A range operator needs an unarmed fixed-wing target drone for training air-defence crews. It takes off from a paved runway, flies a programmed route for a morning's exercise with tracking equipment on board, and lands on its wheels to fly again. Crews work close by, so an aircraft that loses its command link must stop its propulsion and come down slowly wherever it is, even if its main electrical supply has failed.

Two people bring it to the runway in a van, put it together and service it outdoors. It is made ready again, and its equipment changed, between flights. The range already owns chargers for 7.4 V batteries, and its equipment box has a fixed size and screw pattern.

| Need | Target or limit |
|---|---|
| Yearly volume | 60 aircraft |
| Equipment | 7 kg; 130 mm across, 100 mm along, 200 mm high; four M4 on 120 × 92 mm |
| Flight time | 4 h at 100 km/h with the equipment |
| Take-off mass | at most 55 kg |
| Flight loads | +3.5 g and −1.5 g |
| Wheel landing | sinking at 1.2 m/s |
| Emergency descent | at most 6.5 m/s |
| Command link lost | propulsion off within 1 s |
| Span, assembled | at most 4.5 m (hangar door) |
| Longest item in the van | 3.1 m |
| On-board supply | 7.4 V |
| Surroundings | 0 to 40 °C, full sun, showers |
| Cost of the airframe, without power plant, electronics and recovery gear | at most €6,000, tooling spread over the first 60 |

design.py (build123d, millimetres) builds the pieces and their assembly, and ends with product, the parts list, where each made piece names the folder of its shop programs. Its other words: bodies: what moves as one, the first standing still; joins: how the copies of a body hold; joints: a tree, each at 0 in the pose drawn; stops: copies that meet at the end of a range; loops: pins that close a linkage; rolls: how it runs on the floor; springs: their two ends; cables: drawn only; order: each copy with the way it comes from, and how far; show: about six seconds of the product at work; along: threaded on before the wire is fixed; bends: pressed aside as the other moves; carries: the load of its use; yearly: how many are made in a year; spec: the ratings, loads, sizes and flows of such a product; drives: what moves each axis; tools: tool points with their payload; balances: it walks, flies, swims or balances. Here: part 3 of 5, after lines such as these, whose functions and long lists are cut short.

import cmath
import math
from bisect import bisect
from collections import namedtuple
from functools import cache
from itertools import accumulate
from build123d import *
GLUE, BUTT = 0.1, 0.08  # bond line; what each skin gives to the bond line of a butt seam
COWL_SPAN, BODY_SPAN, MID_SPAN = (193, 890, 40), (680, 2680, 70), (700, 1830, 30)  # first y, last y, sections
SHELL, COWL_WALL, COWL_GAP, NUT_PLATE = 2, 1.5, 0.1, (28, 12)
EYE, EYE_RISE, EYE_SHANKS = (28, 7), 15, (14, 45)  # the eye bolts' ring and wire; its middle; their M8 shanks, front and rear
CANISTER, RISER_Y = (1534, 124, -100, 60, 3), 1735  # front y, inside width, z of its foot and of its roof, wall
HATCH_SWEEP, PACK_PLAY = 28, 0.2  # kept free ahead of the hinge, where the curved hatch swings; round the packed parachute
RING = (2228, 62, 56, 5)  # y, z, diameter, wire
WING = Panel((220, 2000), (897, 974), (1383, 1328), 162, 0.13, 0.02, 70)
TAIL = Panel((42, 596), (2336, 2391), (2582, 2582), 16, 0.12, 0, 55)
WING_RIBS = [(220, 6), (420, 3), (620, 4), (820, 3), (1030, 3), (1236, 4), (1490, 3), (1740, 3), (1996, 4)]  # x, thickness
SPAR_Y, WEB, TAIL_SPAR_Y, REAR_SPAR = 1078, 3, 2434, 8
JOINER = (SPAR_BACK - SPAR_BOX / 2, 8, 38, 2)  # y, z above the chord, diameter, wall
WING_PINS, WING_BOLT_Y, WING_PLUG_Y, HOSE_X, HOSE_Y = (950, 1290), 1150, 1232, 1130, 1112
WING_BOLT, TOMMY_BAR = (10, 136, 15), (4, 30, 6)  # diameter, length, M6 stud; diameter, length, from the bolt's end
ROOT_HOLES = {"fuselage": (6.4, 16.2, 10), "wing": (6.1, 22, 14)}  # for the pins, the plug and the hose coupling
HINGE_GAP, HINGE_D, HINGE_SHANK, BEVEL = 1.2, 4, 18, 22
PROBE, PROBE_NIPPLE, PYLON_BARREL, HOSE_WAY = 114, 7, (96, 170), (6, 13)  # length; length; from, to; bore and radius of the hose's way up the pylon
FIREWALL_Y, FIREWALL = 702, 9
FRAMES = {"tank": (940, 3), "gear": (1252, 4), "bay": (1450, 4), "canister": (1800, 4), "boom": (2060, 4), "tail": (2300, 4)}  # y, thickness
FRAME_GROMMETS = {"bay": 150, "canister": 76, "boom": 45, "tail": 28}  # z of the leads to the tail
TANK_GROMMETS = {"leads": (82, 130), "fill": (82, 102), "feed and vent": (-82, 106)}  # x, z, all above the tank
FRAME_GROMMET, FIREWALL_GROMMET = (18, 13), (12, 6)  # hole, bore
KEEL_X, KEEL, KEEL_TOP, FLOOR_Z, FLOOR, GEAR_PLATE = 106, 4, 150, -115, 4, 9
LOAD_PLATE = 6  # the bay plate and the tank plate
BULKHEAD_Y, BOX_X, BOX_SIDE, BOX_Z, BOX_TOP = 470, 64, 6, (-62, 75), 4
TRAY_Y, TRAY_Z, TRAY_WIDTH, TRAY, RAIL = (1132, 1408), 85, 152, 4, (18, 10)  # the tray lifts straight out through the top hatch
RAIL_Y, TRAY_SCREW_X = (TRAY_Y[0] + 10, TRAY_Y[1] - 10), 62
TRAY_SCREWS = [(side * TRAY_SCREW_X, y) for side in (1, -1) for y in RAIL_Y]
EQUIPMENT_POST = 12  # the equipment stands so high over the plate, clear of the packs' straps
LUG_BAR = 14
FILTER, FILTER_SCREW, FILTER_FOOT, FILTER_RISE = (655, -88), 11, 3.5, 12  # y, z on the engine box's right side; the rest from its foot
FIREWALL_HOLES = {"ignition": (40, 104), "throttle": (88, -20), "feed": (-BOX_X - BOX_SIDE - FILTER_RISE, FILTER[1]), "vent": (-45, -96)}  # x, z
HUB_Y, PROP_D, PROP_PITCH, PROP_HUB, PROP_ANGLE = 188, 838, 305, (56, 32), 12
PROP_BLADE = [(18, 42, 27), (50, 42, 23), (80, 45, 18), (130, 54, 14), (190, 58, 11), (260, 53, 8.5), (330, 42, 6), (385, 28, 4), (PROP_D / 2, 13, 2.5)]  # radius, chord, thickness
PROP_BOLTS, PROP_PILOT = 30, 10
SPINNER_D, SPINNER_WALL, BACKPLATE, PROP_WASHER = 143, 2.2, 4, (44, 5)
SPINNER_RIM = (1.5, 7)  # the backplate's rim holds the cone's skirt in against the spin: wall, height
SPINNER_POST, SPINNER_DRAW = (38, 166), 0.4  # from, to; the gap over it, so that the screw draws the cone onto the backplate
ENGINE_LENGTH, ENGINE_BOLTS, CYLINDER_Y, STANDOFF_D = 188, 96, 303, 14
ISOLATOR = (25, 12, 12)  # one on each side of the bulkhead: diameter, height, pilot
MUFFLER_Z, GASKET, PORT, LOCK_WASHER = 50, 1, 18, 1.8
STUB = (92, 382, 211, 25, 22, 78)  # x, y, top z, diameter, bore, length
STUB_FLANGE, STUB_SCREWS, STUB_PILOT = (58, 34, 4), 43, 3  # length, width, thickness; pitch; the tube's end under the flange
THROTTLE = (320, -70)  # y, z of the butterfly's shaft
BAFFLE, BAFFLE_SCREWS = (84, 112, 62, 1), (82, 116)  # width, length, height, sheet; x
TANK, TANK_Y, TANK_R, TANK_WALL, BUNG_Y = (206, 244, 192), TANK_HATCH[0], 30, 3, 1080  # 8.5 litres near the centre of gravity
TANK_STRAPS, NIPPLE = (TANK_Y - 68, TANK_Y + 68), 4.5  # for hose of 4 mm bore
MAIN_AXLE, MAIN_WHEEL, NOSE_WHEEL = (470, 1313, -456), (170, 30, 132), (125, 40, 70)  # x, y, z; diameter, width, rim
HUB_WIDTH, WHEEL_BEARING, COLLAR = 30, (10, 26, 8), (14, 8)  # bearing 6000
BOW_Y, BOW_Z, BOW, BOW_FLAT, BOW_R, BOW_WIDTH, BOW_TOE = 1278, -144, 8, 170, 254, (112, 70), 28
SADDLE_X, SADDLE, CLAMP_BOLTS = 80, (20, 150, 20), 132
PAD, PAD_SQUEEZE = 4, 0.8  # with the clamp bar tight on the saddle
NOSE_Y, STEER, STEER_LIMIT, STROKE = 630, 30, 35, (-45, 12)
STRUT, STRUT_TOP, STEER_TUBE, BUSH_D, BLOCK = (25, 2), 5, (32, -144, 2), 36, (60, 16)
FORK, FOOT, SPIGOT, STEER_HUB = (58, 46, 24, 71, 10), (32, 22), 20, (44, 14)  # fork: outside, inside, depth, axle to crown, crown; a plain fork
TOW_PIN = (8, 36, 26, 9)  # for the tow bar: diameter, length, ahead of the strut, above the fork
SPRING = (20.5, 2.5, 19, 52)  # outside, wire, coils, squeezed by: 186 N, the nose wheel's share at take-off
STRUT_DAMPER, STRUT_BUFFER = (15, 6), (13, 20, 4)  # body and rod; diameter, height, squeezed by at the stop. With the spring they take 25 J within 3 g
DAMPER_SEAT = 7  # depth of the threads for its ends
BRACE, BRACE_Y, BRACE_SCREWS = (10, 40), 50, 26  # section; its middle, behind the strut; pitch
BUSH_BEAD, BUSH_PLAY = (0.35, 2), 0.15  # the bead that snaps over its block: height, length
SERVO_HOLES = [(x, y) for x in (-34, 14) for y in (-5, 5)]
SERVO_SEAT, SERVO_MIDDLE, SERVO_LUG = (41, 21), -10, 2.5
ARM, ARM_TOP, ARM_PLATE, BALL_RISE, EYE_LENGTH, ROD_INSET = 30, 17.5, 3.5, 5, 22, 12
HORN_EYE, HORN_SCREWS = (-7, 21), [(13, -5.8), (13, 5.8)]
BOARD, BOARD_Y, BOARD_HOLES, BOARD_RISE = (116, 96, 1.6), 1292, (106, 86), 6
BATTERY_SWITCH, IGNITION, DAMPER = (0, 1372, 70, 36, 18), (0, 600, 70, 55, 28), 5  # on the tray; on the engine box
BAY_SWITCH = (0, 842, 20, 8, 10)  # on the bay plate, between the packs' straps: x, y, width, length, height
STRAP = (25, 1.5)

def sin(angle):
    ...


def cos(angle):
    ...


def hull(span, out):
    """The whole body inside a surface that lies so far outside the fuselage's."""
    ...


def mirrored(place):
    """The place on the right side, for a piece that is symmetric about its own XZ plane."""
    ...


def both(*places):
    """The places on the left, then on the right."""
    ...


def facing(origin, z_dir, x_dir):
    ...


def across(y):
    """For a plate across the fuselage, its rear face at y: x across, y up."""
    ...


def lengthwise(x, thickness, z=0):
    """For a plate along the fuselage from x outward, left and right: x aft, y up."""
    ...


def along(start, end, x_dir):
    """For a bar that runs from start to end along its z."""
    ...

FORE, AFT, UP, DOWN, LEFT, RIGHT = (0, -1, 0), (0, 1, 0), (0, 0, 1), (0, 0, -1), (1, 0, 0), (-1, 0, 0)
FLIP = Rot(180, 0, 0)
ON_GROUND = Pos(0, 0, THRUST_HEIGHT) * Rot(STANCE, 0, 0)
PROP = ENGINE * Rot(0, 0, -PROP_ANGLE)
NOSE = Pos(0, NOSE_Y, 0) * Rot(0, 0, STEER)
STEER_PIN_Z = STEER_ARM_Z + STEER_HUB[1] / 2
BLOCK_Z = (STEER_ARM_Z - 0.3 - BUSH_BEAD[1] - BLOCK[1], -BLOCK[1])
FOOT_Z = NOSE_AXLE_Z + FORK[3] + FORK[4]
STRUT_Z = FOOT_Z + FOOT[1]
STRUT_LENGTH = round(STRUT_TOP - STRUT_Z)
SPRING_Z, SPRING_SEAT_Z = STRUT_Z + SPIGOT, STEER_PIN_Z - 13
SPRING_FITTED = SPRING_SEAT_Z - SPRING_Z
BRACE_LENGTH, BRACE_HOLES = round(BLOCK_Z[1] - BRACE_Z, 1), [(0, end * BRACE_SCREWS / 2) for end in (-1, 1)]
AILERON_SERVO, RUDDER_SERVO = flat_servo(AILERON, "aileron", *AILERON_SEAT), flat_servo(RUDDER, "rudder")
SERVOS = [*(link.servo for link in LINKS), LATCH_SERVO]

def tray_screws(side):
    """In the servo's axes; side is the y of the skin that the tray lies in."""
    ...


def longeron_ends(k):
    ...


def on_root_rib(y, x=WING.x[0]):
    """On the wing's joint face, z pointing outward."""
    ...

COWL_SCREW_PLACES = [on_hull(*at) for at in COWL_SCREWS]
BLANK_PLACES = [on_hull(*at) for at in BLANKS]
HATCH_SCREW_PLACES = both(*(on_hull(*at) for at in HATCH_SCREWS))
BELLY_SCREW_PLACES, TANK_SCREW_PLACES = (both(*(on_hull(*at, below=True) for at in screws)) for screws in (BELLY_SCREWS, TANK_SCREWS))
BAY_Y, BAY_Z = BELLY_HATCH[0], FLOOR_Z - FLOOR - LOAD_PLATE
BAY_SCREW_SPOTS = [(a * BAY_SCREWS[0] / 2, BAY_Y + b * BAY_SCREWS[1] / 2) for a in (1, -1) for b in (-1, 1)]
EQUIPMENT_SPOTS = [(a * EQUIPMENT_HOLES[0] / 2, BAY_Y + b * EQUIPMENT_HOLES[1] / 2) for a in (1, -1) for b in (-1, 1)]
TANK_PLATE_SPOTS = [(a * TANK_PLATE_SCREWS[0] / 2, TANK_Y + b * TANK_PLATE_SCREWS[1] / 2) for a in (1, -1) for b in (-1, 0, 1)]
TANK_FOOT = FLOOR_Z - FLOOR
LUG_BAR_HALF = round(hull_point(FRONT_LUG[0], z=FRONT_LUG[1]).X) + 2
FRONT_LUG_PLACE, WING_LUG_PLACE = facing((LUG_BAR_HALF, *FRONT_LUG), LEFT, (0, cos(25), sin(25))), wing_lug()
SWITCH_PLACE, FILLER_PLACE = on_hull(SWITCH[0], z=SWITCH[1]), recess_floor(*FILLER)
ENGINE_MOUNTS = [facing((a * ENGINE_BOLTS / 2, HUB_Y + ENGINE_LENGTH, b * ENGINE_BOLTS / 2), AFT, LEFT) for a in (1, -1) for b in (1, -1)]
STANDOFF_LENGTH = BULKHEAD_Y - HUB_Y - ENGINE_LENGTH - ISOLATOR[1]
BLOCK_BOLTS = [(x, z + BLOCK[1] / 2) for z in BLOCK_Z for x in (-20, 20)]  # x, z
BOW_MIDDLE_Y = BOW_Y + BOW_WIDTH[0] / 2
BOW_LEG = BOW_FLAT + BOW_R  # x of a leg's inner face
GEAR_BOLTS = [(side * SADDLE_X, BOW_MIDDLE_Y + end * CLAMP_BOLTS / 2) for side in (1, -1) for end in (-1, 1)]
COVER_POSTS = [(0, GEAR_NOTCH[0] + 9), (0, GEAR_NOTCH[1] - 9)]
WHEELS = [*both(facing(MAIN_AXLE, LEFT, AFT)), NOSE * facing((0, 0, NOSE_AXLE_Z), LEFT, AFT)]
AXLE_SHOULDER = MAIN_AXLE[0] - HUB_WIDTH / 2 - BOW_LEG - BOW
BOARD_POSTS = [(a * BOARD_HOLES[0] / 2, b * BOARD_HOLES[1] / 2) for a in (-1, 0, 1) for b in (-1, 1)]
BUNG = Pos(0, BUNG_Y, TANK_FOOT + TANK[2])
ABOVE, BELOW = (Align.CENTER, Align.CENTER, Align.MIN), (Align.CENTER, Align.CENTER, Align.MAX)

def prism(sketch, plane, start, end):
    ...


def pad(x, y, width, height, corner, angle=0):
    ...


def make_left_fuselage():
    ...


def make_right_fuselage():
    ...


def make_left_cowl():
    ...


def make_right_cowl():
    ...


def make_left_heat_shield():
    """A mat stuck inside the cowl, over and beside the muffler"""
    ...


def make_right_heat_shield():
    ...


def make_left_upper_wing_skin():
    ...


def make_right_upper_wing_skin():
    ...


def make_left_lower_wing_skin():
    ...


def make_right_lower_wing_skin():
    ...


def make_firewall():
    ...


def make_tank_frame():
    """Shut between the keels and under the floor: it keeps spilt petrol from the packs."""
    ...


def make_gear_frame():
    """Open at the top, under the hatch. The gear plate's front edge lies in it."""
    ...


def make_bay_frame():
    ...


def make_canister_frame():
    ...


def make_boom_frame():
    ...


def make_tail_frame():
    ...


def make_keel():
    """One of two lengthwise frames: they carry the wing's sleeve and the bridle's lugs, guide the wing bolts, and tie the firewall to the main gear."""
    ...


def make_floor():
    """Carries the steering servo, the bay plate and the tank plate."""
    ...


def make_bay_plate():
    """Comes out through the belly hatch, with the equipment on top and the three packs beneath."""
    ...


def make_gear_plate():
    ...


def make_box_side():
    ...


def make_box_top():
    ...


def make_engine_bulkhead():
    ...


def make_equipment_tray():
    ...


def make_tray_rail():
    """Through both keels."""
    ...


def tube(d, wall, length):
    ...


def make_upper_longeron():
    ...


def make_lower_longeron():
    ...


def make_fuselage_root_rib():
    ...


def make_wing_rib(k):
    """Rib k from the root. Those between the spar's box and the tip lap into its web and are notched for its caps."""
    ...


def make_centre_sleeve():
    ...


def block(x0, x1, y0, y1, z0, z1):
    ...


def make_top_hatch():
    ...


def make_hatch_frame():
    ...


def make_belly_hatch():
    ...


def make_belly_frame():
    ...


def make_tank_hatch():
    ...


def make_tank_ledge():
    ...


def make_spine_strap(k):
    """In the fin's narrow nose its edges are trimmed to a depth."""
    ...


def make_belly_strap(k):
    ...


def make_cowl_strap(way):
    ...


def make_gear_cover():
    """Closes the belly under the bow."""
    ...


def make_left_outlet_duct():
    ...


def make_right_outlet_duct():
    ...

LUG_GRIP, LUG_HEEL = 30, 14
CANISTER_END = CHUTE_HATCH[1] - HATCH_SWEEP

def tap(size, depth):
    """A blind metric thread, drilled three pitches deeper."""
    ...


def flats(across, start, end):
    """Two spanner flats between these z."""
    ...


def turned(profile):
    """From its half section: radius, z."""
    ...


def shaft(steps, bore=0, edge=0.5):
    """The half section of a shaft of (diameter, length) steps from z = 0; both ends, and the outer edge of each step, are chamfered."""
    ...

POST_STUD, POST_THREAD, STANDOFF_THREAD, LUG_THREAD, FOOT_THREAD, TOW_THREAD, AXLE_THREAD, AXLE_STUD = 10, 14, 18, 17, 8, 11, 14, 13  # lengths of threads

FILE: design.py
BACKPLATE_PROFILE, SPINNER_SEAT = shaft([(SPINNER_D, SPINNER_RIM[1])], PROP_PILOT + 0.05, 0.3), SPINNER_D - 2 * SPINNER_RIM[0]
BACKPLATE_WINDOWS = (48, 25, 8)  # radius, diameter, count
PROP_WASHER_PROFILE = shaft([PROP_WASHER], PROP_PILOT + 0.2)
SPINNER_POST_PROFILE = shaft([(5, POST_STUD), (PROP_PILOT, SPINNER_POST[1] - SPINNER_POST[0])])
STANDOFF_PROFILE = shaft([(STANDOFF_D, STANDOFF_LENGTH)])
WING_BOLT_PROFILE = shaft([(6, WING_BOLT[2]), WING_BOLT[:2]])
STEER_FLANGE_Z = BLOCK_Z[0] - 2.1
STEER_TUBE_PROFILE = shaft([(STEER_TUBE[0] + 8, STEER_FLANGE_Z - STEER_TUBE[1]), (STEER_TUBE[0] - 0.12, STEER_TUBE[2] - STEER_FLANGE_Z)], STRUT[0])
BUSH_SEAT, BEAD_Z = (BUSH_D + 0.04) / 2, 2 + BLOCK[1] + 0.1
BEAD = [(BUSH_D / 2 + BUSH_BEAD[0], BEAD_Z), (BUSH_D / 2 + BUSH_BEAD[0], BEAD_Z + 0.5), (BUSH_D / 2 - 0.3, BEAD_Z + BUSH_BEAD[1])]
BUSH_PROFILE = [*shaft([(BUSH_D + 6, 2)], STEER_TUBE[0] + BUSH_PLAY, 0.4)[:-1], (BUSH_SEAT, 2), (BUSH_SEAT, BEAD_Z), *BEAD, ((STEER_TUBE[0] + BUSH_PLAY) / 2, BEAD[-1][1])]
FOOT_PROFILE = shaft([FOOT, (STRUT[0] - 2 * STRUT[1] - 0.1, SPIGOT)])
FOOT_SCREWS, TOW_SEAT = [(-8, 0), (8, 0)], facing((0, -FOOT[0] / 2, TOW_PIN[3]), FORE, LEFT)
SPRING_SEAT_PROFILE = shaft([(STRUT[0] - 2 * STRUT[1] - 0.4, 21)])
AXLE_SEAT = WHEEL_BEARING[0] - 0.02
MAIN_AXLE_PROFILE = shaft([(8, BOW + AXLE_STUD), (20, AXLE_SHOULDER - 3), (COLLAR[0], 3), (AXLE_SEAT, HUB_WIDTH + COLLAR[1] - 1), (8, AXLE_THREAD)])
AXLE_HEAD = (24, 8)
NOSE_AXLE_PROFILE = shaft([AXLE_HEAD, (AXLE_SEAT, FORK[0] - 1), (8, AXLE_THREAD)])
COLLAR_PROFILE = shaft([COLLAR], WHEEL_BEARING[0] + 0.1, 0.3)
SPACER_PROFILE = shaft([(COLLAR[0], HUB_WIDTH - 2 * WHEEL_BEARING[2])], WHEEL_BEARING[0] + 0.1, 0.3)
POST_FLATS, STANDOFF_FLATS = (8, SPINNER_POST_PROFILE[-1][1] - 8, SPINNER_POST_PROFILE[-1][1]), (12, STANDOFF_LENGTH - 10, STANDOFF_LENGTH)  # across, from z, to z
MAIN_AXLE_FLATS, NOSE_AXLE_FLATS = (17, 0, BOW + AXLE_STUD + 10), (19, 0, AXLE_HEAD[1] - 2)


def make_backplate():
    with BuildPart() as plate:
        add(turned(BACKPLATE_PROFILE))
        with Locations((0, 0, BACKPLATE)):
            Cylinder(SPINNER_SEAT / 2, SPINNER_RIM[1], align=ABOVE, mode=Mode.SUBTRACT)
        with PolarLocations(PROP_BOLTS / 2, 6):
            Hole(2.6)
        with PolarLocations(BACKPLATE_WINDOWS[0], BACKPLATE_WINDOWS[2]):
            Hole(BACKPLATE_WINDOWS[1] / 2)
    return plate.part


def make_propeller_washer():
    with BuildPart() as washer:
        add(turned(PROP_WASHER_PROFILE))
        with PolarLocations(PROP_BOLTS / 2, 6):
            Hole(2.6)
    return washer.part


def make_spinner_post():
    with BuildPart() as post:
        add(turned(SPINNER_POST_PROFILE))
        with Locations((0, 0, SPINNER_POST_PROFILE[-1][1])):
            tap(4, POST_THREAD)
        flats(*POST_FLATS)
    return post.part


def make_engine_standoff():
    with BuildPart() as standoff:
        add(turned(STANDOFF_PROFILE))
        with Locations(FLIP, Pos(0, 0, STANDOFF_LENGTH)):
            tap(6, STANDOFF_THREAD)
        flats(*STANDOFF_FLATS)
    return standoff.part


def make_wing_bolt():
    """Reaches in through the keel, so that its tommy bar is turned by hand under the top hatch"""
    with BuildPart() as bolt:
        add(turned(WING_BOLT_PROFILE))
        with Locations((0, 0, WING_BOLT_PROFILE[-1][1] - TOMMY_BAR[2])):
            Cylinder(TOMMY_BAR[0] / 2, 20, rotation=(0, 90, 0), mode=Mode.SUBTRACT)
    return bolt.part


def make_lug_bar():
    """Through both keels and both sides. The front eye bolts seat on its ends, so that it takes their prying"""
    with BuildPart() as bar:
        Cylinder(LUG_BAR / 2, 2 * LUG_BAR_HALF, align=ABOVE)
        with Locations(FLIP, Pos(0, 0, 2 * LUG_BAR_HALF)):
            tap(8, LUG_THREAD)
    return bar.part


def make_steering_tube():
    with BuildPart() as sleeve:
        add(turned(STEER_TUBE_PROFILE))
        with Locations((0, 0, STEER_PIN_Z - STEER_TUBE[1])):
            Cylinder(3.05, 50, rotation=(90, 0, 0), mode=Mode.SUBTRACT)
    return sleeve.part


def make_steering_bush():
    return turned(BUSH_PROFILE)


STRUT_GROUND = STRUT[0] - 0.1
STRUT_SLOT = (STEER_PIN_Z - STRUT_Z - sum(STROKE) / 2, STROKE[1] - STROKE[0], 6.2)  # middle z, between centres, width


def make_nose_strut():
    """The steering pin runs in its slot, which ends the stroke."""
    with BuildPart() as strut:
        add(tube(STRUT_GROUND, STRUT[1] - (STRUT[0] - STRUT_GROUND) / 2, STRUT_LENGTH))
        with BuildSketch(Plane.XZ):
            with Locations((0, STRUT_SLOT[0])):
                SlotCenterToCenter(*STRUT_SLOT[1:], rotation=90)
            with Locations((0, SPIGOT / 2)):
                Circle(2)
        extrude(amount=20, both=True, mode=Mode.SUBTRACT)
    return strut.part

def make_strut_foot():
    with BuildPart() as foot:
        add(turned(FOOT_PROFILE))
        with Locations(*[Pos(x, y) * FLIP for x, y in FOOT_SCREWS]):
            tap(5, FOOT_THREAD)
        with Locations(TOW_SEAT):
            tap(8, TOW_THREAD)
        with Locations((0, 0, FOOT[1] + SPIGOT / 2)):
            Cylinder(2, 30, rotation=(90, 0, 0), mode=Mode.SUBTRACT)
        with Locations((0, 0, FOOT[1] + SPIGOT)):
            tap(STRUT_DAMPER[1], DAMPER_SEAT)
    return foot.part


def make_spring_seat():
    with BuildPart() as seat:
        add(turned(SPRING_SEAT_PROFILE))
        with Locations((0, 0, STEER_PIN_Z - SPRING_SEAT_Z)):
            Cylinder(3, 30, rotation=(90, 0, 0), mode=Mode.SUBTRACT)
        with Locations(FLIP):
            tap(STRUT_DAMPER[1], DAMPER_SEAT)
    return seat.part


def make_strut_spring():
    return tube(SPRING[0], SPRING[1], SPRING_FITTED)


def make_main_axle():
    with BuildPart() as axle:
        add(turned(MAIN_AXLE_PROFILE))
        flats(*MAIN_AXLE_FLATS)
    return axle.part


def make_nose_axle():
    with BuildPart() as axle:
        add(turned(NOSE_AXLE_PROFILE))
        flats(*NOSE_AXLE_FLATS)
    return axle.part


def make_wheel_collar():
    return turned(COLLAR_PROFILE)


def make_bearing_spacer():
    return turned(SPACER_PROFILE)


# ---------------------------------------------------------------- milled, cut and bent metal

STRUT_BLOCK_HOLES, STRUT_BLOCK_THREAD = [facing((x, FIREWALL_Y - NOSE_Y, BLOCK[1] / 2), AFT, LEFT) for x, _ in BLOCK_BOLTS[:2]], 16


def make_strut_block():
    """Holds a steering bush out in front of the firewall"""
    reach = FIREWALL_Y - NOSE_Y
    with BuildPart() as bracket:
        with BuildSketch():
            with BuildLine():
                Polyline((-25, 0), (-BLOCK[0] / 2, reach), (BLOCK[0] / 2, reach), (25, 0))
                ThreePointArc((25, 0), (0, -25), (-25, 0))
            make_face()
            Circle(BUSH_D / 2, mode=Mode.SUBTRACT)
            add([pad(side * 14.5, 36, 14, 24, 6) for side in (1, -1)], mode=Mode.SUBTRACT)
        extrude(amount=BLOCK[1])
        with Locations(*[(x, BRACE_Y + y) for x, y in BRACE_HOLES]):
            Hole(2.75)
        with Locations(*STRUT_BLOCK_HOLES):
            tap(6, STRUT_BLOCK_THREAD)
    return bracket.part


def make_strut_brace():
    """Makes one frame of the two blocks, so that the wheel's load reaches the firewall as a couple between them"""
    with BuildPart() as brace:
        Box(*BRACE, BRACE_LENGTH, align=ABOVE)
        with Locations(FLIP, Pos(0, 0, BRACE_LENGTH)):
            with Locations(*BRACE_HOLES):
                tap(5, STRUT_BLOCK_THREAD)
    return brace.part


def make_exhaust_stub():
    return tube(STUB[3], (STUB[3] - STUB[4]) / 2, STUB[5])


def make_stub_flange():
    """TIG-welded to the stub and sealed on the muffler with paste. It passes the cowl's opening, and so does the key for its screws"""
    with BuildPart() as flange:
        with BuildSketch():
            SlotOverall(*STUB_FLANGE[:2])
            Circle(STUB[3] / 2 + 0.1, mode=Mode.SUBTRACT)
            with GridLocations(STUB_SCREWS, 0, 2, 1):
                Circle(2.75, mode=Mode.SUBTRACT)
        extrude(amount=STUB_FLANGE[2])
    return flange.part


def make_steering_arm():
    with BuildPart() as arm:
        with BuildSketch():
            with BuildLine():
                lean = math.degrees(math.acos((STEER_HUB[0] / 2 - 6) / ARM))
                hub = CenterArc((0, 0), STEER_HUB[0] / 2, lean, 360 - 2 * lean)
                eye = CenterArc((ARM, 0), 6, -lean, 2 * lean)
                Line(hub @ 1, eye @ 0)
                Line(eye @ 1, hub @ 0)
            make_face()
            Circle(STEER_TUBE[0] / 2, mode=Mode.SUBTRACT)
        extrude(amount=STEER_HUB[1])
        with Locations((ARM, 0)):
            Hole(1.5)  # M3
        with Locations((0, 0, STEER_HUB[1] / 2)):
            Cylinder(3, 60, rotation=(90, 0, 0), mode=Mode.SUBTRACT)
    return arm.part


def make_nose_fork():
    """About its axle: x across, y up."""
    outside, inside, depth, rise, crown = FORK
    with BuildPart() as fork:
        with BuildSketch():
            with Locations((0, -depth / 2)):
                Rectangle(outside, rise + crown + depth / 2, align=(Align.CENTER, Align.MIN))
                Rectangle(inside, rise + depth / 2, align=(Align.CENTER, Align.MIN), mode=Mode.SUBTRACT)
            fillet(vertices().group_by(Axis.Y)[1], 7)
            fillet(vertices().group_by(Axis.Y)[-1], 12)
        extrude(amount=depth)
        with Locations((0, 0, depth / 2)):
            Cylinder(WHEEL_BEARING[0] / 2, 80, rotation=(0, 90, 0), mode=Mode.SUBTRACT)
        with Locations(*[facing((x, rise + crown, depth / 2), AFT, LEFT) for x, _ in FOOT_SCREWS]):
            Hole(2.75, crown + 2)
    return fork.part


BOW_DROP = BOW_Z - BOW_R - MAIN_AXLE[2]  # from the end of the arc to the axle
BOW_CORNER, BOW_HOLE = 20, 8.3


def make_main_bow():
    """About the front edge of its underside. It narrows along its arcs."""
    centre = Pos(BOW_FLAT, 0, -BOW_R)
    with BuildPart() as bow:
        Box(BOW_FLAT, BOW_WIDTH[0], BOW, align=Align.MIN)
        for k in range(10):
            with BuildSketch(Plane(centre * Rot(0, 10 * k, 0) * facing((0, 0, BOW_R), LEFT, AFT))):
                Rectangle(BOW_WIDTH[0] + (BOW_WIDTH[1] - BOW_WIDTH[0]) * k / 9, BOW, align=Align.MIN)
        loft()
        with BuildSketch(Plane.YZ.offset(BOW_LEG)):
            with Locations((0, -BOW_R)):
                Rectangle(BOW_WIDTH[1], BOW_DROP + BOW_TOE, align=(Align.MIN, Align.MAX))
            fillet(vertices().group_by(Axis.Y)[0], BOW_CORNER)
            with Locations((MAIN_AXLE[1] - BOW_Y, -BOW_R - BOW_DROP)):
                Circle(BOW_HOLE / 2, mode=Mode.SUBTRACT)
        extrude(amount=BOW)
        mirror(about=Plane.YZ)
    return bow.part


SADDLE_SEAT = BOW_WIDTH[0] + 0.6
SADDLE_FLOOR = SADDLE[2] - BOW - PAD + PAD_SQUEEZE


def make_bow_saddle():
    """Seat up"""
    with BuildPart() as saddle:
        Box(SADDLE[1], SADDLE[0], SADDLE[2], align=ABOVE)
        with Locations((0, 0, SADDLE_FLOOR)):
            Box(SADDLE_SEAT, 40, 20, align=ABOVE, mode=Mode.SUBTRACT)
        with GridLocations(CLAMP_BOLTS, 0, 2, 1):
            Hole(3.3)
    return saddle.part


def make_clamp_bar():
    with BuildPart() as bar:
        with BuildSketch():
            RectangleRounded(SADDLE[1], SADDLE[0], 6)
            with GridLocations(CLAMP_BOLTS, 0, 2, 1):
                Circle(3.3, mode=Mode.SUBTRACT)
        extrude(amount=BOW)
    return bar.part


def make_bow_pad():
    with BuildPart() as rubber:
        with BuildSketch():
            RectangleRounded(BOW_WIDTH[0] - 2, SADDLE[0], 2)
        extrude(amount=PAD)
    return rubber.part


BAFFLE_BEND = 2


def make_baffle():
    """Lies under a cylinder and turns up behind it, so that the air must pass the fins"""
    width, length, height, sheet = BAFFLE
    with BuildPart() as baffle:
        with BuildSketch(Plane.YZ):
            Polygon((-length / 2, 0), (length / 2, 0), (length / 2, height), (length / 2 - sheet, height), (length / 2 - sheet, sheet), (-length / 2, sheet), align=None)
            fillet(vertices().sort_by_distance((length / 2, 0))[0], BAFFLE_BEND + sheet)
            fillet(vertices().sort_by_distance((length / 2 - sheet, sheet))[0], BAFFLE_BEND)
        extrude(amount=width / 2, both=True)
        with GridLocations(BAFFLE_SCREWS[1] - BAFFLE_SCREWS[0], 0, 2, 1):
            Hole(2.25)
    return baffle.part


def tank_body(wall):
    with BuildPart() as body:
        Box(*(size - 2 * wall for size in TANK))
        fillet(body.edges(), TANK_R - wall)
    return body.part


TANK_Z, BUNG_D = TANK_FOOT + TANK[2] / 2, 25


def make_fuel_tank():
    with BuildPart() as tank:
        add(tank_body(0))
        add(tank_body(TANK_WALL), mode=Mode.SUBTRACT)
        with Locations(Pos(0, -TANK_Y, -TANK_Z) * BUNG):
            Hole(BUNG_D / 2, 10)
    return tank.part


def make_power_board():
    with BuildPart() as board:
        with BuildSketch():
            Rectangle(*BOARD[:2])
            with Locations(*BOARD_POSTS):
                Circle(1.6, mode=Mode.SUBTRACT)
        extrude(amount=BOARD[2])
    return board.part


# ---------------------------------------------------------------- bought units

CARB_NIPPLE = (14, -76)  # x to the right, z


def make_engine():
    """Flat twin with its carburettor, about the hub's face: z forward, y up"""
    middle = HUB_Y - CYLINDER_Y
    with BuildPart() as engine:
        with Locations((0, 0, -19)):
            Cone(33, 24, 44, align=BELOW)
            with Locations((0, 28, -8)):
                Box(14, 12, 12)  # Hall sensor
        add(prism(pad(0, 0, 76, 88, 24), Plane.XY, 8 - ENGINE_LENGTH, -60))
        with BuildSketch(Plane.XY.offset(-ENGINE_LENGTH)):
            for angle in (45, -45):
                SlotCenterToCenter(ENGINE_BOLTS * math.sqrt(2), 22, rotation=angle)
            Circle(42)
            with GridLocations(ENGINE_BOLTS, ENGINE_BOLTS, 2, 2):
                Circle(3.3, mode=Mode.SUBTRACT)
        extrude(amount=8)
        for side in (1, -1):
            axis = Plane((0, 0, middle + side * 6), (0, 1, 0), (side, 0, 0))
            with BuildSketch(*[axis.offset(60 + 8 * k) for k in range(11)]):
                RectangleRounded(84, 84, 16)
            extrude(amount=2.5)
            with Locations(axis):
                Cylinder(28, 142, align=ABOVE)
                Cylinder(12, 176, align=ABOVE)  # spark plug M10 x 1 in its cap
            with Locations(facing((side * STUB[0], MUFFLER_Z, middle), AFT, LEFT)):
                Box(36, 50, 26, align=BELOW)  # exhaust port
                Hole(PORT / 2, 12)
                with GridLocations(0, 34, 1, 2):
                    Hole(2.5, 14)
            with Locations(*[facing((side * x, -46, middle), FORE, LEFT) for x in BAFFLE_SCREWS]):
                Cylinder(5, 22, align=BELOW)
                Hole(2, 10)
        with Locations((0, THROTTLE[1] + 4, HUB_Y - THROTTLE[0])):
            Box(44, 48, 44)  # carburettor
            Cylinder(2.5, 64)
            with Locations(facing((-22, 0, 8), RIGHT, AFT), facing((-22, 0, -8), RIGHT, AFT)):
                Cylinder(2, 12, align=ABOVE)  # needles
            with Locations(Pos(-CARB_NIPPLE[0], CARB_NIPPLE[1] - THROTTLE[1] - 4, -22)):
                Cylinder(NIPPLE / 2, 10, align=BELOW)
            with Locations(facing((0, -24, 0), FORE, LEFT)):
                Cone(14, 19, 12, align=ABOVE)
                Cylinder(11, 24, mode=Mode.SUBTRACT)
        with Locations(facing((22, THROTTLE[1], HUB_Y - THROTTLE[0]), LEFT, AFT)):
            Cylinder(6, 16, align=ABOVE)
            Cylinder(3.03, 34, mode=Mode.SUBTRACT)
        with Locations((0, 0, -19)):
            Hole(10.03, 60)
    return engine.part


def make_crankshaft():
    with BuildPart() as crank:
        Cylinder(25, 18.9, align=BELOW)
        Cylinder(10, 78, align=BELOW)
        Cylinder(PROP_PILOT / 2, SPINNER_POST[0], align=ABOVE)
        with PolarLocations(PROP_BOLTS / 2, 6):
            Hole(2.5, 17)
        with Locations((0, 0, SPINNER_POST[0])):
            Hole(2.5, 13)
            Hole(2.7, 2)
    return crank.part


def make_throttle_lever():
    """About the seat of its ball, the shaft ARM away along y."""
    with BuildPart() as lever:
        with BuildSketch(Plane.XY.offset(-4)):
            with Locations((0, -ARM / 2)):
                SlotCenterToCenter(ARM, 10, rotation=90)
            Circle(1.5, mode=Mode.SUBTRACT)
        extrude(amount=4)
        with Locations((0, -ARM)):
            Cylinder(3, 40, align=ABOVE)
            Cylinder(5, 8.4, align=ABOVE)
    return lever.part


MUFFLER_OUTLET = (STUB[1] - CYLINDER_Y, STUB[2] - STUB[5] + STUB_PILOT - MUFFLER_Z - GASKET)  # y, z of its face


def make_muffler():
    """About its flange on the cylinder"""
    with BuildPart() as can:
        Box(36, 50, 24, align=ABOVE)
        with Locations(facing((0, -40, 50 - GASKET), AFT, LEFT)):
            Cylinder(31, 145, align=ABOVE)
        fillet(can.edges().filter_by(GeomType.CIRCLE).filter_by(lambda edge: edge.length > 150), 8)
        with BuildSketch(Pos(0, *MUFFLER_OUTLET)):
            SlotOverall(*STUB_FLANGE[:2])
        extrude(amount=-30)
        with Locations((0, *MUFFLER_OUTLET)):
            Hole(STUB[3] / 2 + 0.2, STUB_PILOT + 1)
            Hole(STUB[4] / 2, 40)
            with GridLocations(STUB_SCREWS, 0, 2, 1):
                Hole(2.5, 14)
        with Locations((0, -17, 8), (0, 17, 8)):
            Hole(2.75, 10)
            Cylinder(5, 90, align=ABOVE, mode=Mode.SUBTRACT)
        with Locations(FLIP):
            Hole(PORT / 2, 20)
    return can.part


def make_exhaust_gasket():
    with BuildPart() as gasket:
        with BuildSketch():
            Rectangle(36, 50)
            Circle(PORT / 2, mode=Mode.SUBTRACT)
            with GridLocations(0, 34, 1, 2):
                Circle(2.75, mode=Mode.SUBTRACT)
        extrude(amount=GASKET)
    return gasket.part


def make_isolator():
    """Rubber on a steel cap and sleeve. The sleeves of a pair butt in the bulkhead and one bolt runs through both: the rubber is only pressed, and the caps keep the engine if it fails."""
    d, height, pilot = ISOLATOR
    return turned([(3.2, -FIREWALL / 2), (pilot / 2, -FIREWALL / 2), (pilot / 2, 0), (d / 2, 0), (d / 2, height), (3.2, height)])


DAMPER_Z = STRUT_BUFFER[1] + STROKE[1] - STRUT_BUFFER[2]  # the lower end of its body, over the strut's foot


def make_damper_body():
    """Stands inside the spring, screwed into the seat; its rod is screwed into the foot"""
    with BuildPart() as body:
        add(turned(shaft([(STRUT_DAMPER[0], SPRING_FITTED - DAMPER_Z), (STRUT_DAMPER[1], DAMPER_SEAT)])))
        with Locations(FLIP):
            Hole(STRUT_DAMPER[1] / 2 + 0.03, 90)
    return body.part


def make_damper_rod():
    return make_dowel(STRUT_DAMPER[1], DAMPER_SEAT + DAMPER_Z + 70)


def make_strut_buffer():
    return tube(STRUT_BUFFER[0], (STRUT_BUFFER[0] - STRUT_DAMPER[1]) / 2, STRUT_BUFFER[1])


TOW_SHANK = TOW_PIN[2] - FOOT[0] / 2 + TOW_THREAD - 2


def make_tow_eye():
    """About the middle of its eye."""
    with BuildPart() as eye:
        Cylinder(9, 9, rotation=(0, 90, 0))
        Cylinder(4, TOW_SHANK, align=BELOW)
        Cylinder(TOW_PIN[0] / 2 - 0.01, 12, rotation=(0, 90, 0), mode=Mode.SUBTRACT)
    return eye.part


def make_propeller():
    """About the rear face of its hub."""
    blade_outline = [(0.5, 0.05), (0.36, 0.4), (0.05, 0.52), (-0.3, 0.28), (-0.5, -0.12), (-0.28, -0.36), (0.05, -0.48), (0.38, -0.36)]
    with BuildPart() as prop:
        for r, chord, thickness in PROP_BLADE:
            twist = min(math.degrees(math.atan(PROP_PITCH / (2 * math.pi * r))), 22)
            with BuildSketch(Plane((r, 0, PROP_HUB[1] / 2), (0, cos(twist), sin(twist)), LEFT)):
                with BuildLine():
                    add(Edge.make_spline([Vector(u * chord, v * thickness) for u, v in blade_outline], periodic=True, parameters=list(range(len(blade_outline) + 1))))
                make_face()
        blade = loft()
        add(blade.rotate(Axis.Z, 180))
        Cylinder(PROP_HUB[0] / 2, PROP_HUB[1], align=ABOVE)
        Hole(PROP_PILOT / 2 + 0.03)
        with PolarLocations(PROP_BOLTS / 2, 6):
            Hole(2.6)
    return prop.part


def make_servo():
    """About its output shaft, on the underside of its lugs."""
    with BuildPart() as servo:
        with BuildSketch(Plane.XY.offset(-27)):
            with Locations((SERVO_MIDDLE, 0)):
                RectangleRounded(40, 20, 2)
        extrude(amount=38)
        with BuildSketch():
            with Locations((SERVO_MIDDLE, 0)):
                RectangleRounded(54, 19, 2)
            with Locations(*SERVO_HOLES):
                Circle(1.6, mode=Mode.SUBTRACT)
        extrude(amount=SERVO_LUG)
        with Locations((0, 0, 11)):
            Hole(3.03, 12)
    return servo.part


def spline_25():
    with BuildSketch() as sketch:
        Polygon(*[((2.95 - 0.3 * (k % 2)) * cos(7.2 * k), (2.95 - 0.3 * (k % 2)) * sin(7.2 * k)) for k in range(50)], align=None)
    return sketch.sketch


def make_servo_output():
    with BuildPart() as output:
        Cylinder(3, 11.1, align=ABOVE)
        add(prism(spline_25(), Plane.XY, 11.1, 15.5))
        with Locations((0, 0, 15.5)):
            Hole(1.5, 7)
    return output.part


def make_servo_arm():
    with BuildPart() as arm:
        with BuildSketch(Plane.XY.offset(ARM_TOP - ARM_PLATE)):
            Polygon((0, -5.5), (ARM, -4), (ARM, 4), (0, 5.5), align=None)
            with Locations((ARM, 0)):
                Circle(4)
                Circle(1.5, mode=Mode.SUBTRACT)
        extrude(amount=ARM_PLATE)
        with Locations((0, 0, ARM_TOP)):
            Cylinder(5.6, 6.3, align=BELOW)
            Hole(1.6, 3)
        add(prism(spline_25(), Plane.XY, 11, 15.5), mode=Mode.SUBTRACT)
    return arm.part


def make_link_ball():
    with BuildPart() as ball:
        Cone(3, 2.2, 3, align=ABOVE)
        Cylinder(2.2, 8, align=ABOVE)
        with Locations((0, 0, BALL_RISE)):
            Sphere(3.4)
        split(bisect_by=Plane.XY.offset(8), keep=Keep.BOTTOM)
        Hole(1.55)
    return ball.part


def make_link_eye():
    with BuildPart() as eye:
        Cylinder(5, 3.6)
        with Locations(facing((4.5, 0, 0), LEFT, AFT)):
            Cone(1.7, 3, 4, align=ABOVE)
        with Locations(facing((EYE_LENGTH, 0, 0), LEFT, AFT)):
            Cylinder(3, 13.5, align=BELOW)
            Hole(1.5, 12)
        Sphere(3.44, mode=Mode.SUBTRACT)
    return eye.part


def make_horn():
    with BuildPart() as horn:
        add(prism(pad(11, 0, 22, 18, 3), Plane.XY, 0, 2))
        with BuildSketch(Plane.XZ):
            Polygon((1, 1), (20, 1), (HORN_EYE[0] + 3, HORN_EYE[1] + 3), (HORN_EYE[0] - 3.5, HORN_EYE[1] - 2.5), align=None)
            with Locations(HORN_EYE):
                Circle(4.5)
                Circle(1.5, mode=Mode.SUBTRACT)
        extrude(amount=2, both=True)
        with Locations(*HORN_SCREWS):
            Cylinder(1.6, 6, mode=Mode.SUBTRACT)
    return horn.part


def hinge_leaf(way, width):
    with BuildPart() as leaf:
        with Locations(facing((way * HINGE_GAP, 0, 0), (way, 0, 0), AFT)):
            Cylinder(HINGE_D / 2, HINGE_SHANK, align=ABOVE)
        with BuildSketch():
            SlotCenterPoint((way * 1.5, 0), (0, 0), 2.3)
        extrude(amount=width / 2, both=True)
    return leaf.part


def make_hinge_fork():
    with BuildPart() as fork:
        add(hinge_leaf(-1, 3.2))
        Box(2 * HINGE_GAP, 4, 1.4, mode=Mode.SUBTRACT)
        Cylinder(0.5, 2)
    return fork.part


def make_hinge_tongue():
    with BuildPart() as tongue:
        add(hinge_leaf(1, 1.3))
        Hole(0.53)
    return tongue.part


def make_wheel_hub(wheel):
    rim, seat, half = wheel[2] / 2, (WHEEL_BEARING[1] - (0.01 if wheel == NOSE_WHEEL else 0.04)) / 2, HUB_WIDTH / 2
    side = [(10, half - WHEEL_BEARING[2]), (seat, half - WHEEL_BEARING[2]), (seat, half), (seat + 6, half), (seat + 10, half - 5), (rim - 7, half - 4), (rim - 4, wheel[1] / 2 - 3), (rim, wheel[1] / 2 - 3)]
    return turned([*((r, -z) for r, z in side), *side[::-1]])


def make_tyre(wheel):
    d, width, rim = wheel
    with BuildPart() as tyre:
        with BuildSketch(Plane.XZ):
            with Locations(((d + rim) / 4, 0)):
                Rectangle((d - rim) / 2, width)
            fillet(vertices().group_by(Axis.X)[-1], 13)
            fillet(vertices().group_by(Axis.X)[0], 3)
        revolve(axis=Axis.Z)
    return tyre.part


def make_inner_ring():
    return tube(15.1, 2.55, WHEEL_BEARING[2])


def make_outer_ring():
    return tube(WHEEL_BEARING[1], 5.4, WHEEL_BEARING[2])


def make_eye_bolt(length):
    """Its ring swivels into the line of the pull; it is drawn fixed"""
    with BuildPart() as bolt:
        Cylinder(4, length, align=BELOW)
        Cone(10, 8, 5, align=ABOVE)
        with Locations((0, 0, EYE_RISE)):
            Torus((EYE[0] - EYE[1]) / 2, EYE[1] / 2, rotation=(90, 0, 0))
    return bolt.part


def make_bridle_ring():
    with BuildPart() as ring:
        Torus((RING[2] - RING[3]) / 2, RING[3] / 2)
    return ring.part


def make_parachute():
    """Packed in its bag, which the hatch shuts in."""
    front, width, _, roof, _ = CANISTER
    with BuildPart() as pack:
        add(hull(MID_SPAN, -SHELL - 0.2) & block(PACK_PLAY - width / 2, width / 2 - PACK_PLAY, front + PACK_PLAY, CANISTER_END - PACK_PLAY, -200, roof - 0.2))
    return pack.part


def make_pitot_probe():
    return turned([(0.75, 0), (1.5, 0), (3, 8), (3, 60), (4, 64), (4, PROBE), (1.5, PROBE), (1.5, PROBE + PROBE_NIPPLE), (0.75, PROBE + PROBE_NIPPLE)])


def flanged(flange_d, flange, d, length, bore=0):
    """A flange above z = 0 on a barrel below it."""
    return turned([(bore / 2, -length), (d / 2, -length), (d / 2, 0), (flange_d / 2, 0), (flange_d / 2, flange * 0.6), (flange_d / 2 - flange * 0.4, flange), (bore / 2, flange)])


def make_nut_plate():
    with BuildPart() as plate:
        with BuildSketch():
            SlotOverall(*NUT_PLATE)
        extrude(amount=1)
        Cylinder(3.5, 6, align=ABOVE)
        Hole(2)
    return plate.part


def make_tee_nut():
    return flanged(19, 1.2, 8, 5.5, 6)


def make_blanking_plug():
    return flanged(11, 1.5, 7.08, 4)


SOCKET, PLUG_BODY, PLUG_NOSE = (-16, 12), 30, 8  # the socket's ends, from the wing's joint; lengths


def make_wing_socket():
    """M12 to IEC 61076-2-111, about the outer face of the fuselage's root rib."""
    with BuildPart() as panel:
        add(turned([(0, SOCKET[0]), (8, SOCKET[0]), (8, 0), (10, 0), (10, 2), (9, 3), (7.5, 3), (7.5, SOCKET[1]), (0, SOCKET[1])]))
        with Locations((0, 0, SOCKET[1])):
            Hole(6, PLUG_NOSE + 2)
            with PolarLocations(3, 3, angular_range=270):
                Hole(0.8, PLUG_NOSE + 9)
    return panel.part


def make_wing_plug():
    """On the slack of the wing's lead; it is screwed home before the wing is, and the root rib passes over it."""
    with BuildPart() as plug:
        add(turned([(0, -PLUG_NOSE), (6, -PLUG_NOSE), (6, 0), (7.5, 0), (7.5, PLUG_BODY - 10), (4, PLUG_BODY), (0, PLUG_BODY)]))
        with PolarLocations(3, 3, angular_range=270):
            Cylinder(0.75, PLUG_NOSE + 8, align=BELOW)
    return plug.part


COUPLING = (-14, 14)  # its ends, from the inner face of the fuselage's root rib


def make_hose_coupling():
    r = ROOT_HOLES["fuselage"][2] / 2 - GLUE
    return turned([(2, COUPLING[0]), (r, COUPLING[0]), (r, -3), (7, -3), (7, 0), (r, 0), (r, COUPLING[1]), (2, COUPLING[1])])


def make_filler():
    with BuildPart() as valve:
        add(flanged(38, 4, 20, 24))
        Cylinder(NIPPLE / 2, 34, align=BELOW)
    return valve.part


def make_push_button():
    return flanged(16, 3, 12, 22)


def make_fuel_filter():
    """On its foot; the petrol flows along x."""
    nipple = NIPPLE / 2
    with BuildPart() as case:
        with BuildSketch():
            SlotOverall(2 * FILTER_SCREW + 10, 14, rotation=90)
            with GridLocations(0, 2 * FILTER_SCREW, 1, 2):
                Circle(1.6, mode=Mode.SUBTRACT)
        extrude(amount=FILTER_FOOT)
        Box(12, 8, FILTER_RISE, align=ABOVE)
        with Locations(facing((0, 0, FILTER_RISE), LEFT, AFT)):
            add(turned([(0, -27), (nipple, -27), (nipple, -17), (6.8, -15), (6.8, 15), (nipple, 17), (nipple, 27), (0, 27)]))
    return case.part


BUNG_TUBES = [(-3, -6), (7, 0), (-3, 6)]  # feed, fill, vent


def make_tank_bung():
    """As its screw has spread it behind the tank's wall."""
    r = BUNG_D / 2
    with BuildPart() as bung:
        add(turned([(0, -12), (r - 0.5, -12), (r + 1.2, -7), (r + 1.2, -TANK_WALL - 1), (r + 0.5, -TANK_WALL), (r + 0.5, 0), (17, 0), (17, 2), (16, 3), (0, 3)]))
        with Locations(*BUNG_TUBES):
            Cylinder(NIPPLE / 2, 26)
            Cylinder(1.5, 26, mode=Mode.SUBTRACT)
    return bung.part


def make_hose_clip():
    """With the wall of the hose that it squeezes"""
    return tube(NIPPLE + 3, 1.5, 5)


def make_grommet(hole, bore, wall):
    """In a wall from z = 0 up; its lip goes in first."""
    seat, lip, rim = hole / 2, hole / 2 + 0.8, hole / 2 + 2.5
    return turned([(bore / 2, -2.5), (seat - 0.5, -2.5), (lip, -0.6), (lip, 0), (seat, 0), (seat, wall), (rim, wall), (rim, wall + 1), (seat, wall + 2), (bore / 2, wall + 2)])


def make_case(width, length, height):
    """A closed unit: autopilot, radio, sensor, switch, ignition box, battery or antenna."""
    with BuildPart() as case:
        with BuildSketch():
            RectangleRounded(width, length, 3)
        extrude(amount=height)
        chamfer(case.faces().sort_by(Axis.Z)[-1].edges(), 1)
    return case.part


def make_bay_switch():
    """Its plunger is drawn as the load on the equipment posts holds it down"""
    with BuildPart() as switch:
        add(make_case(*BAY_SWITCH[2:]))
        Cylinder(2, EQUIPMENT_POST, align=ABOVE)
    return switch.part


def make_damper(unit):
    """A pad of foam under that unit"""
    with BuildPart() as foam:
        with BuildSketch():
            RectangleRounded(unit[2], unit[3], 3)
        extrude(amount=DAMPER)
    return foam.part


def make_strap(width, height, corner, under):
    """Round something that stands on a plate, and through the plate."""
    with BuildPart() as strap:
        with BuildSketch(Plane.XZ):
            for grow, mode in ((STRAP[1], Mode.ADD), (0, Mode.SUBTRACT)):
                with BuildSketch(mode=mode):
                    with Locations((0, (height - under) / 2)):
                        Rectangle(width + 2 * grow, height + under + 2 * grow)
                    fillet(vertices().group_by(Axis.Y)[-1], corner + grow)
        extrude(amount=STRAP[0] / 2, both=True)
    return strap.part


# ---------------------------------------------------------------- standard parts

def socket(part, across_flats, top, depth):
    with BuildPart() as screw:
        add(part)
        with BuildSketch(Plane.XY.offset(top)):
            RegularPolygon(across_flats / 2, 6, major_radius=False)
        extrude(amount=-depth, mode=Mode.SUBTRACT)
    return screw.part


def shank(d, length):
    return [(0, -length), (0.39 * d, -length), (d / 2, 0.11 * d - length), (d / 2, 0)]


def make_cap_screw(d, length):
    head, key = {3: (5.5, 2.5), 5: (8.5, 4), 6: (10, 5)}[d]
    return socket(turned([*shank(d, length), (head / 2, 0), (head / 2, 0.9 * d), (head / 2 - 0.1 * d, d), (0, d)]), key, d, 0.55 * d)


def make_button_screw(d, length):
    head, key = {3: (5.7, 2), 4: (7.6, 2.5), 5: (9.5, 3), 6: (10.5, 4)}[d]
    return socket(turned([*shank(d, length), (head / 2, 0), (head / 2, 0.08 * d), (0.45 * head, 0.22 * d), (0.22 * head, 0.55 * d), (0, 0.55 * d)]), key, 0.55 * d, 0.33 * d)


def make_tapping_screw(length):
    with BuildPart() as screw:
        add(turned([(0, -length), (0.3, -length), (1.45, 2.3 - length), (1.45, 0), (2.75, 0), (2.75, 1.4), (1.8, 2.4), (0, 2.4)]))
        with Locations(Pos(0, 0, 2.4), Pos(0, 0, 2.4) * Rot(0, 0, 90)):
            Box(2.8, 0.7, 2.4, mode=Mode.SUBTRACT)
    return screw.part


def make_nut(d, across_flats, height, insert=0):
    with BuildPart() as nut:
        with BuildSketch():
            RegularPolygon(across_flats / 2, 6, major_radius=False)
        extrude(amount=height)
        if insert:
            with Locations((0, 0, height)):
                Cone(0.47 * across_flats, 0.4 * across_flats, insert, align=ABOVE)
        Hole(d / 2)
    return nut.part


def make_washer(d):
    outside, bore, thickness = {4: (9, 4.3, 0.8), 6: (12, 6.4, 1.6), 8: (16, 8.4, 1.6)}[d]
    return tube(outside, (outside - bore) / 2, thickness)


WIDE_WASHERS = {6: (18, 6.4, 1.6), 8: (24, 8.4, 2)}  # ISO 7093


def make_wide_washer(d):
    outside, bore, thickness = WIDE_WASHERS[d]
    return tube(outside, (outside - bore) / 2, thickness)


def make_rubber_foot(d, height):
    return turned([(0, -height), (d / 2, -height), (d / 2, 0), (0, 0)])


def make_lock_washer():
    return tube(9, 1.8, LOCK_WASHER)


def make_spring_pin(d, length):
    """As its hole has closed it."""
    return turned(shaft([(d + 0.04, length)], d / 2, d / 10))


def make_dowel(d, length):
    return turned(shaft([(d, length)], 0, d / 10))


def make_rod(length):
    return turned([*shank(3, length), (0, 0)])


def make_insert():
    return turned([(2, -6), (2.5, -6), (2.5, 0), (2, 0)])


def make_board_spacer():
    return make_nut(3, 5.5, BOARD_RISE)


def placed(piece, *places):
    return [ON_GROUND * place * piece for place in places]


def lifted(places, height):
    return [place * Pos(0, 0, height) for place in places]


def inside_skin(place, length, width):
    """For an oblong plate that lies against the skin from inside, under that place."""
    inner, plane = hull(BODY_SPAN, -SHELL), Plane(place)
    rim = [Axis(plane.from_local_coords((end * (length - width + width * cos(a)) / 2, width * sin(a) / 2)), -plane.z_dir) for end in (1, -1) for a in range(-90, 91, 45)]
    depth = max(min((point - ray.position).length for point, _ in inner.faces().sort_by(Axis.X)[-1].find_intersection_points(ray)) for ray in rim)
    return place * Pos(0, 0, -depth) * FLIP


def on_tray(unit, rise=0):
    return Pos(unit[0], unit[1], TRAY_Z + TRAY + rise)


def under_plate(unit, drop=0):
    return Pos(unit[0], unit[1], BAY_Z - drop) * FLIP


def on_box(unit, rise=0):
    return Pos(unit[0], unit[1], BOX_Z[1] + BOX_TOP + rise)


def ribs(panel, rib):
    return lengthwise(*rib, panel.z)


def webs(panel, y):
    return [Pos(0, y, panel.z) * Rot(0, 0, turn) * across(WEB / 2) for turn in (0, 180)]


def crosswise(x, y, z):
    """For a tube that starts at x and runs to the left."""
    return facing((x, y, z), LEFT, AFT)


HERE, AT_WING, AT_TAIL = Pos(0, 0, 0), Pos(0, 0, WING.z), Pos(0, 0, TAIL.z)
JOINER_Z = WING.z + JOINER[1]
ROOT_RIB = WING_RIBS[0][1]
CANISTER_Y, CANISTER_Z = (CANISTER[0] + CANISTER_END) / 2, sum(CANISTER[2:4]) / 2
MUFFLERS = [Pos(side * STUB[0], CYLINDER_Y, MUFFLER_Z + GASKET) for side in (1, -1)]
MUFFLER_SCREWS = [at * Pos(0, y, 8) for at in MUFFLERS for y in (-17, 17)]
STUB_SEATS = [at * Pos(0, *MUFFLER_OUTLET) for at in MUFFLERS]
STUB_SCREW_PLACES = [at * Pos(side * STUB_SCREWS / 2, 0, STUB_FLANGE[2]) for at in STUB_SEATS for side in (1, -1)]
LUGS = [*both(FRONT_LUG_PLACE), *both(WING_LUG_PLACE)]
EYE_NUTS = [at * Pos(0, 0, -LUG_GRIP) * FLIP for at in LUGS[2:]]
PROP_BOLT_PLACES = [PROP * Rot(0, 0, 60 * k) * Pos(PROP_BOLTS / 2, 0, BACKPLATE + PROP_HUB[1] + PROP_WASHER[1]) for k in range(6)]
ISOLATORS = [*(at * FLIP for at in lifted(ENGINE_MOUNTS, STANDOFF_LENGTH + ISOLATOR[1])), *lifted(ENGINE_MOUNTS, STANDOFF_LENGTH + ISOLATOR[1] + FIREWALL)]
FIREWALL_BOLTS = [facing((x, FIREWALL_Y + FIREWALL, z), AFT, LEFT) for x, z in BLOCK_BOLTS]
BRACE_SCREW_PLACES = [Pos(x, NOSE_Y + BRACE_Y + y) * face for face in (Pos(0, 0, BLOCK_Z[0]) * FLIP, Pos(0, 0, BLOCK_Z[1] + BLOCK[1])) for x, y in BRACE_HOLES]
TOW_EYE = NOSE * Pos(0, 0, FOOT_Z) * TOW_SEAT * Pos(0, 0, TOW_PIN[2] - FOOT[0] / 2)
WING_BOLTS = both(on_root_rib(WING_BOLT_Y, WING.x[0] - ROOT_RIB) * FLIP)
WING_PLUGS, HOSE_COUPLING = both(on_root_rib(WING_PLUG_Y)), mirrored(on_root_rib(HOSE_Y, WING.x[0] - ROOT_RIB))
TOMMY_BARS = [at * facing((-TOMMY_BAR[1] / 2, 0, WING_BOLT[1] + 1.6 - TOMMY_BAR[2]), LEFT, AFT) for at in WING_BOLTS]
GEAR_NUTS = [Pos(x, y, FLOOR_Z) for x, y in GEAR_BOLTS]
SADDLES = [Pos(side * SADDLE_X, BOW_MIDDLE_Y) * Rot(0, 0, 90) for side in (1, -1)]
AXLE_NUTS = [*lifted(WHEELS[:2], HUB_WIDTH / 2 + COLLAR[1]), WHEELS[2] * Pos(0, 0, FORK[0] / 2), *both(facing((BOW_LEG, *MAIN_AXLE[1:]), RIGHT, AFT))]
BEARINGS = [wheel * Pos(0, 0, z) for wheel in WHEELS for z in (-HUB_WIDTH / 2, HUB_WIDTH / 2 - WHEEL_BEARING[2])]

TRAY_SCREW_PLACES = [*(AILERON_SERVO * at for at in tray_screws(-1)), *(SERVOS[1] * at for at in tray_screws(1)), *(RUDDER_SERVO * at for at in tray_screws(-1))]
FILTER_PLACE = facing((-BOX_X - BOX_SIDE, *FILTER), RIGHT, AFT)
BAY_SCREW_PLACES = [Pos(x, y, BAY_Z) * FLIP for x, y in (*BAY_SCREW_SPOTS, *TANK_PLATE_SPOTS)]
ALL_HATCH_SCREWS = [*HATCH_SCREW_PLACES, *BELLY_SCREW_PLACES, *TANK_SCREW_PLACES]
NIPPLES = [  # their tips, z pointing into the hose: the bung's three, the filter's inlet and outlet, the carburettor's, the filler's
    *(BUNG * Pos(x, y, 13) for x, y in BUNG_TUBES),
    *(FILTER_PLACE * facing((end * 27, 0, FILTER_RISE), (end, 0, 0), AFT) for end in (1, -1)),
    facing((-CARB_NIPPLE[0], THROTTLE[0] + 32, CARB_NIPPLE[1]), AFT, LEFT),
    FILLER_PLACE * Pos(0, 0, -34) * FLIP,
]

if __name__ == "__main__":
    assembly = Compound(children=[
        *placed(make_left_fuselage(), HERE),  # Left fuselage-1
        *placed(make_right_fuselage(), HERE),  # Right fuselage-1
        *placed(make_spine_strap(0), HERE),  # Spine strap A-1
        *placed(make_spine_strap(1), HERE),  # Spine strap B-1
        *placed(make_spine_strap(2), HERE),  # Spine strap C-1
        *placed(make_spine_strap(3), HERE),  # Spine strap D-1
        *placed(make_spine_strap(4), HERE),  # Spine strap E-1
        *placed(make_spine_strap(5), HERE),  # Spine strap F-1
        *placed(make_belly_strap(0), HERE),  # Belly strap A-1
        *placed(make_belly_strap(1), HERE),  # Belly strap B-1
        *placed(make_belly_strap(2), HERE),  # Belly strap C-1
        *placed(make_left_cowl(), HERE),  # Left cowl-1
        *placed(make_right_cowl(), HERE),  # Right cowl-1
        *placed(make_cowl_strap(1), HERE),  # Upper cowl strap-1
        *placed(make_cowl_strap(-1), HERE),  # Lower cowl strap-1
        *placed(make_left_heat_shield(), HERE),  # Left heat shield-1
        *placed(make_right_heat_shield(), HERE),  # Right heat shield-1
        *placed(make_button_screw(4, 12), *lifted(both(*COWL_SCREW_PLACES), COWL_GAP + COWL_WALL)),  # Cowl screw
        *placed(make_nut_plate(), *both(*[inside_skin(place, *NUT_PLATE) for place in COWL_SCREW_PLACES])),  # Nut plate
        *placed(make_blanking_plug(), *both(*BLANK_PLACES)),  # Blanking plug
        *placed(make_left_outlet_duct(), HERE),  # Left outlet duct-1
        *placed(make_right_outlet_duct(), HERE),  # Right outlet duct-1
        *placed(make_top_hatch(), HERE),  # Top hatch-1
        *placed(make_hatch_frame(), HERE),  # Hatch frame-1
        *placed(make_belly_hatch(), HERE),  # Belly hatch-1
        *placed(make_belly_frame(), HERE),  # Belly frame-1
        *placed(make_tank_hatch(), HERE),  # Tank hatch-1
        *placed(make_tank_ledge(), HERE),  # Tank ledge-1
        *placed(make_insert(), *lifted(ALL_HATCH_SCREWS, -SHELL - 0.3)),  # Hatch insert
        *placed(make_button_screw(4, 8), *ALL_HATCH_SCREWS),  # Hatch screw
        *placed(make_gear_cover(), HERE),  # Gear cover-1
        *placed(make_tapping_screw(9.5), *[Pos(x, y, FLOOR_Z - GEAR_PLATE - 3) * FLIP for x, y in COVER_POSTS]),  # Cover screw
        # frames
        *placed(make_firewall(), across(FIREWALL_Y + FIREWALL)),  # Firewall-1
        *placed(make_tank_frame(), across(sum(FRAMES["tank"]))),  # Tank frame-1
        *placed(make_gear_frame(), across(sum(FRAMES["gear"]))),  # Gear frame-1
        *placed(make_bay_frame(), across(sum(FRAMES["bay"]))),  # Bay frame-1
        *placed(make_canister_frame(), across(sum(FRAMES["canister"]))),  # Canister frame-1
        *placed(make_boom_frame(), across(sum(FRAMES["boom"]))),  # Boom frame-1
        *placed(make_tail_frame(), across(sum(FRAMES["tail"]))),  # Tail frame-1
        *placed(make_keel(), *lengthwise(KEEL_X, KEEL)),  # Keel
        *placed(make_floor(), Pos(0, 0, FLOOR_Z - FLOOR)),  # Floor-1
        *placed(make_nut_plate(), *[Pos(x, y, FLOOR_Z) * Rot(0, 0, 90) for x, y in (*BAY_SCREW_SPOTS, *TANK_PLATE_SPOTS)]),  # Floor nut
        *placed(make_bay_plate(), Pos(0, 0, BAY_Z)),  # Bay plate-1
        *placed(make_nut(4, 7, EQUIPMENT_POST), *[Pos(x, y, BAY_Z + LOAD_PLATE) for x, y in EQUIPMENT_SPOTS]),  # Equipment post
        *placed(make_button_screw(4, 12), *[Pos(x, y, BAY_Z) * FLIP for x, y in EQUIPMENT_SPOTS]),  # Post screw
        *placed(make_washer(4), *BAY_SCREW_PLACES),  # Bay washer
        *placed(make_button_screw(4, 20), *lifted(BAY_SCREW_PLACES, 0.8)),  # Bay screw
        *placed(make_grommet(*FIREWALL_GROMMET, FIREWALL), *[across(FIREWALL_Y + FIREWALL) * Pos(x, z) for x, z in FIREWALL_HOLES.values()]),  # Firewall grommet
        *placed(make_grommet(*FRAME_GROMMET, FRAMES["bay"][1]), *[across(sum(FRAMES[name])) * Pos(0, z) for name, z in FRAME_GROMMETS.items()]),  # Frame grommet
        *placed(make_grommet(*FRAME_GROMMET, FRAMES["tank"][1]), *[across(sum(FRAMES["tank"])) * Pos(x, z) for x, z in TANK_GROMMETS.values()]),  # Tank grommet
        *placed(make_gear_plate(), Pos(0, 0, FLOOR_Z - GEAR_PLATE)),  # Gear plate-1
        *placed(make_upper_longeron(), *both(along(*longeron_ends(0), LEFT))),  # Upper longeron
        *placed(make_lower_longeron(), *both(along(*longeron_ends(1), LEFT))),  # Lower longeron
        *placed(make_box_side(), *lengthwise(BOX_X, BOX_SIDE)),  # Box side
        *placed(make_box_top(), Pos(0, 0, BOX_Z[1])),  # Box top-1
        *placed(make_engine_bulkhead(), across(BULKHEAD_Y + FIREWALL)),  # Engine bulkhead-1
        *placed(make_fuselage_root_rib(), *lengthwise(WING.x[0] - ROOT_RIB, ROOT_RIB, WING.z)),  # Fuselage root rib
        *placed(make_centre_sleeve(), crosswise(-WING.x[0], JOINER[0], JOINER_Z)),  # Centre sleeve-1
        *placed(make_tray_rail(), *[Pos(0, y, TRAY_Z) for y in RAIL_Y]),  # Tray rail
        *placed(make_equipment_tray(), Pos(0, 0, TRAY_Z)),  # Equipment tray-1
        *placed(make_tapping_screw(13), *[Pos(x, y, TRAY_Z + TRAY) for x, y in TRAY_SCREWS]),  # Tray screw
        # wings
        *placed(make_left_upper_wing_skin(), AT_WING),  # Left upper wing skin-1
        *placed(make_right_upper_wing_skin(), AT_WING),  # Right upper wing skin-1
        *placed(make_left_lower_wing_skin(), AT_WING),  # Left lower wing skin-1
        *placed(make_right_lower_wing_skin(), AT_WING),  # Right lower wing skin-1
        *placed(make_wing_rib(0), *ribs(WING, WING_RIBS[0])),  # Wing root rib
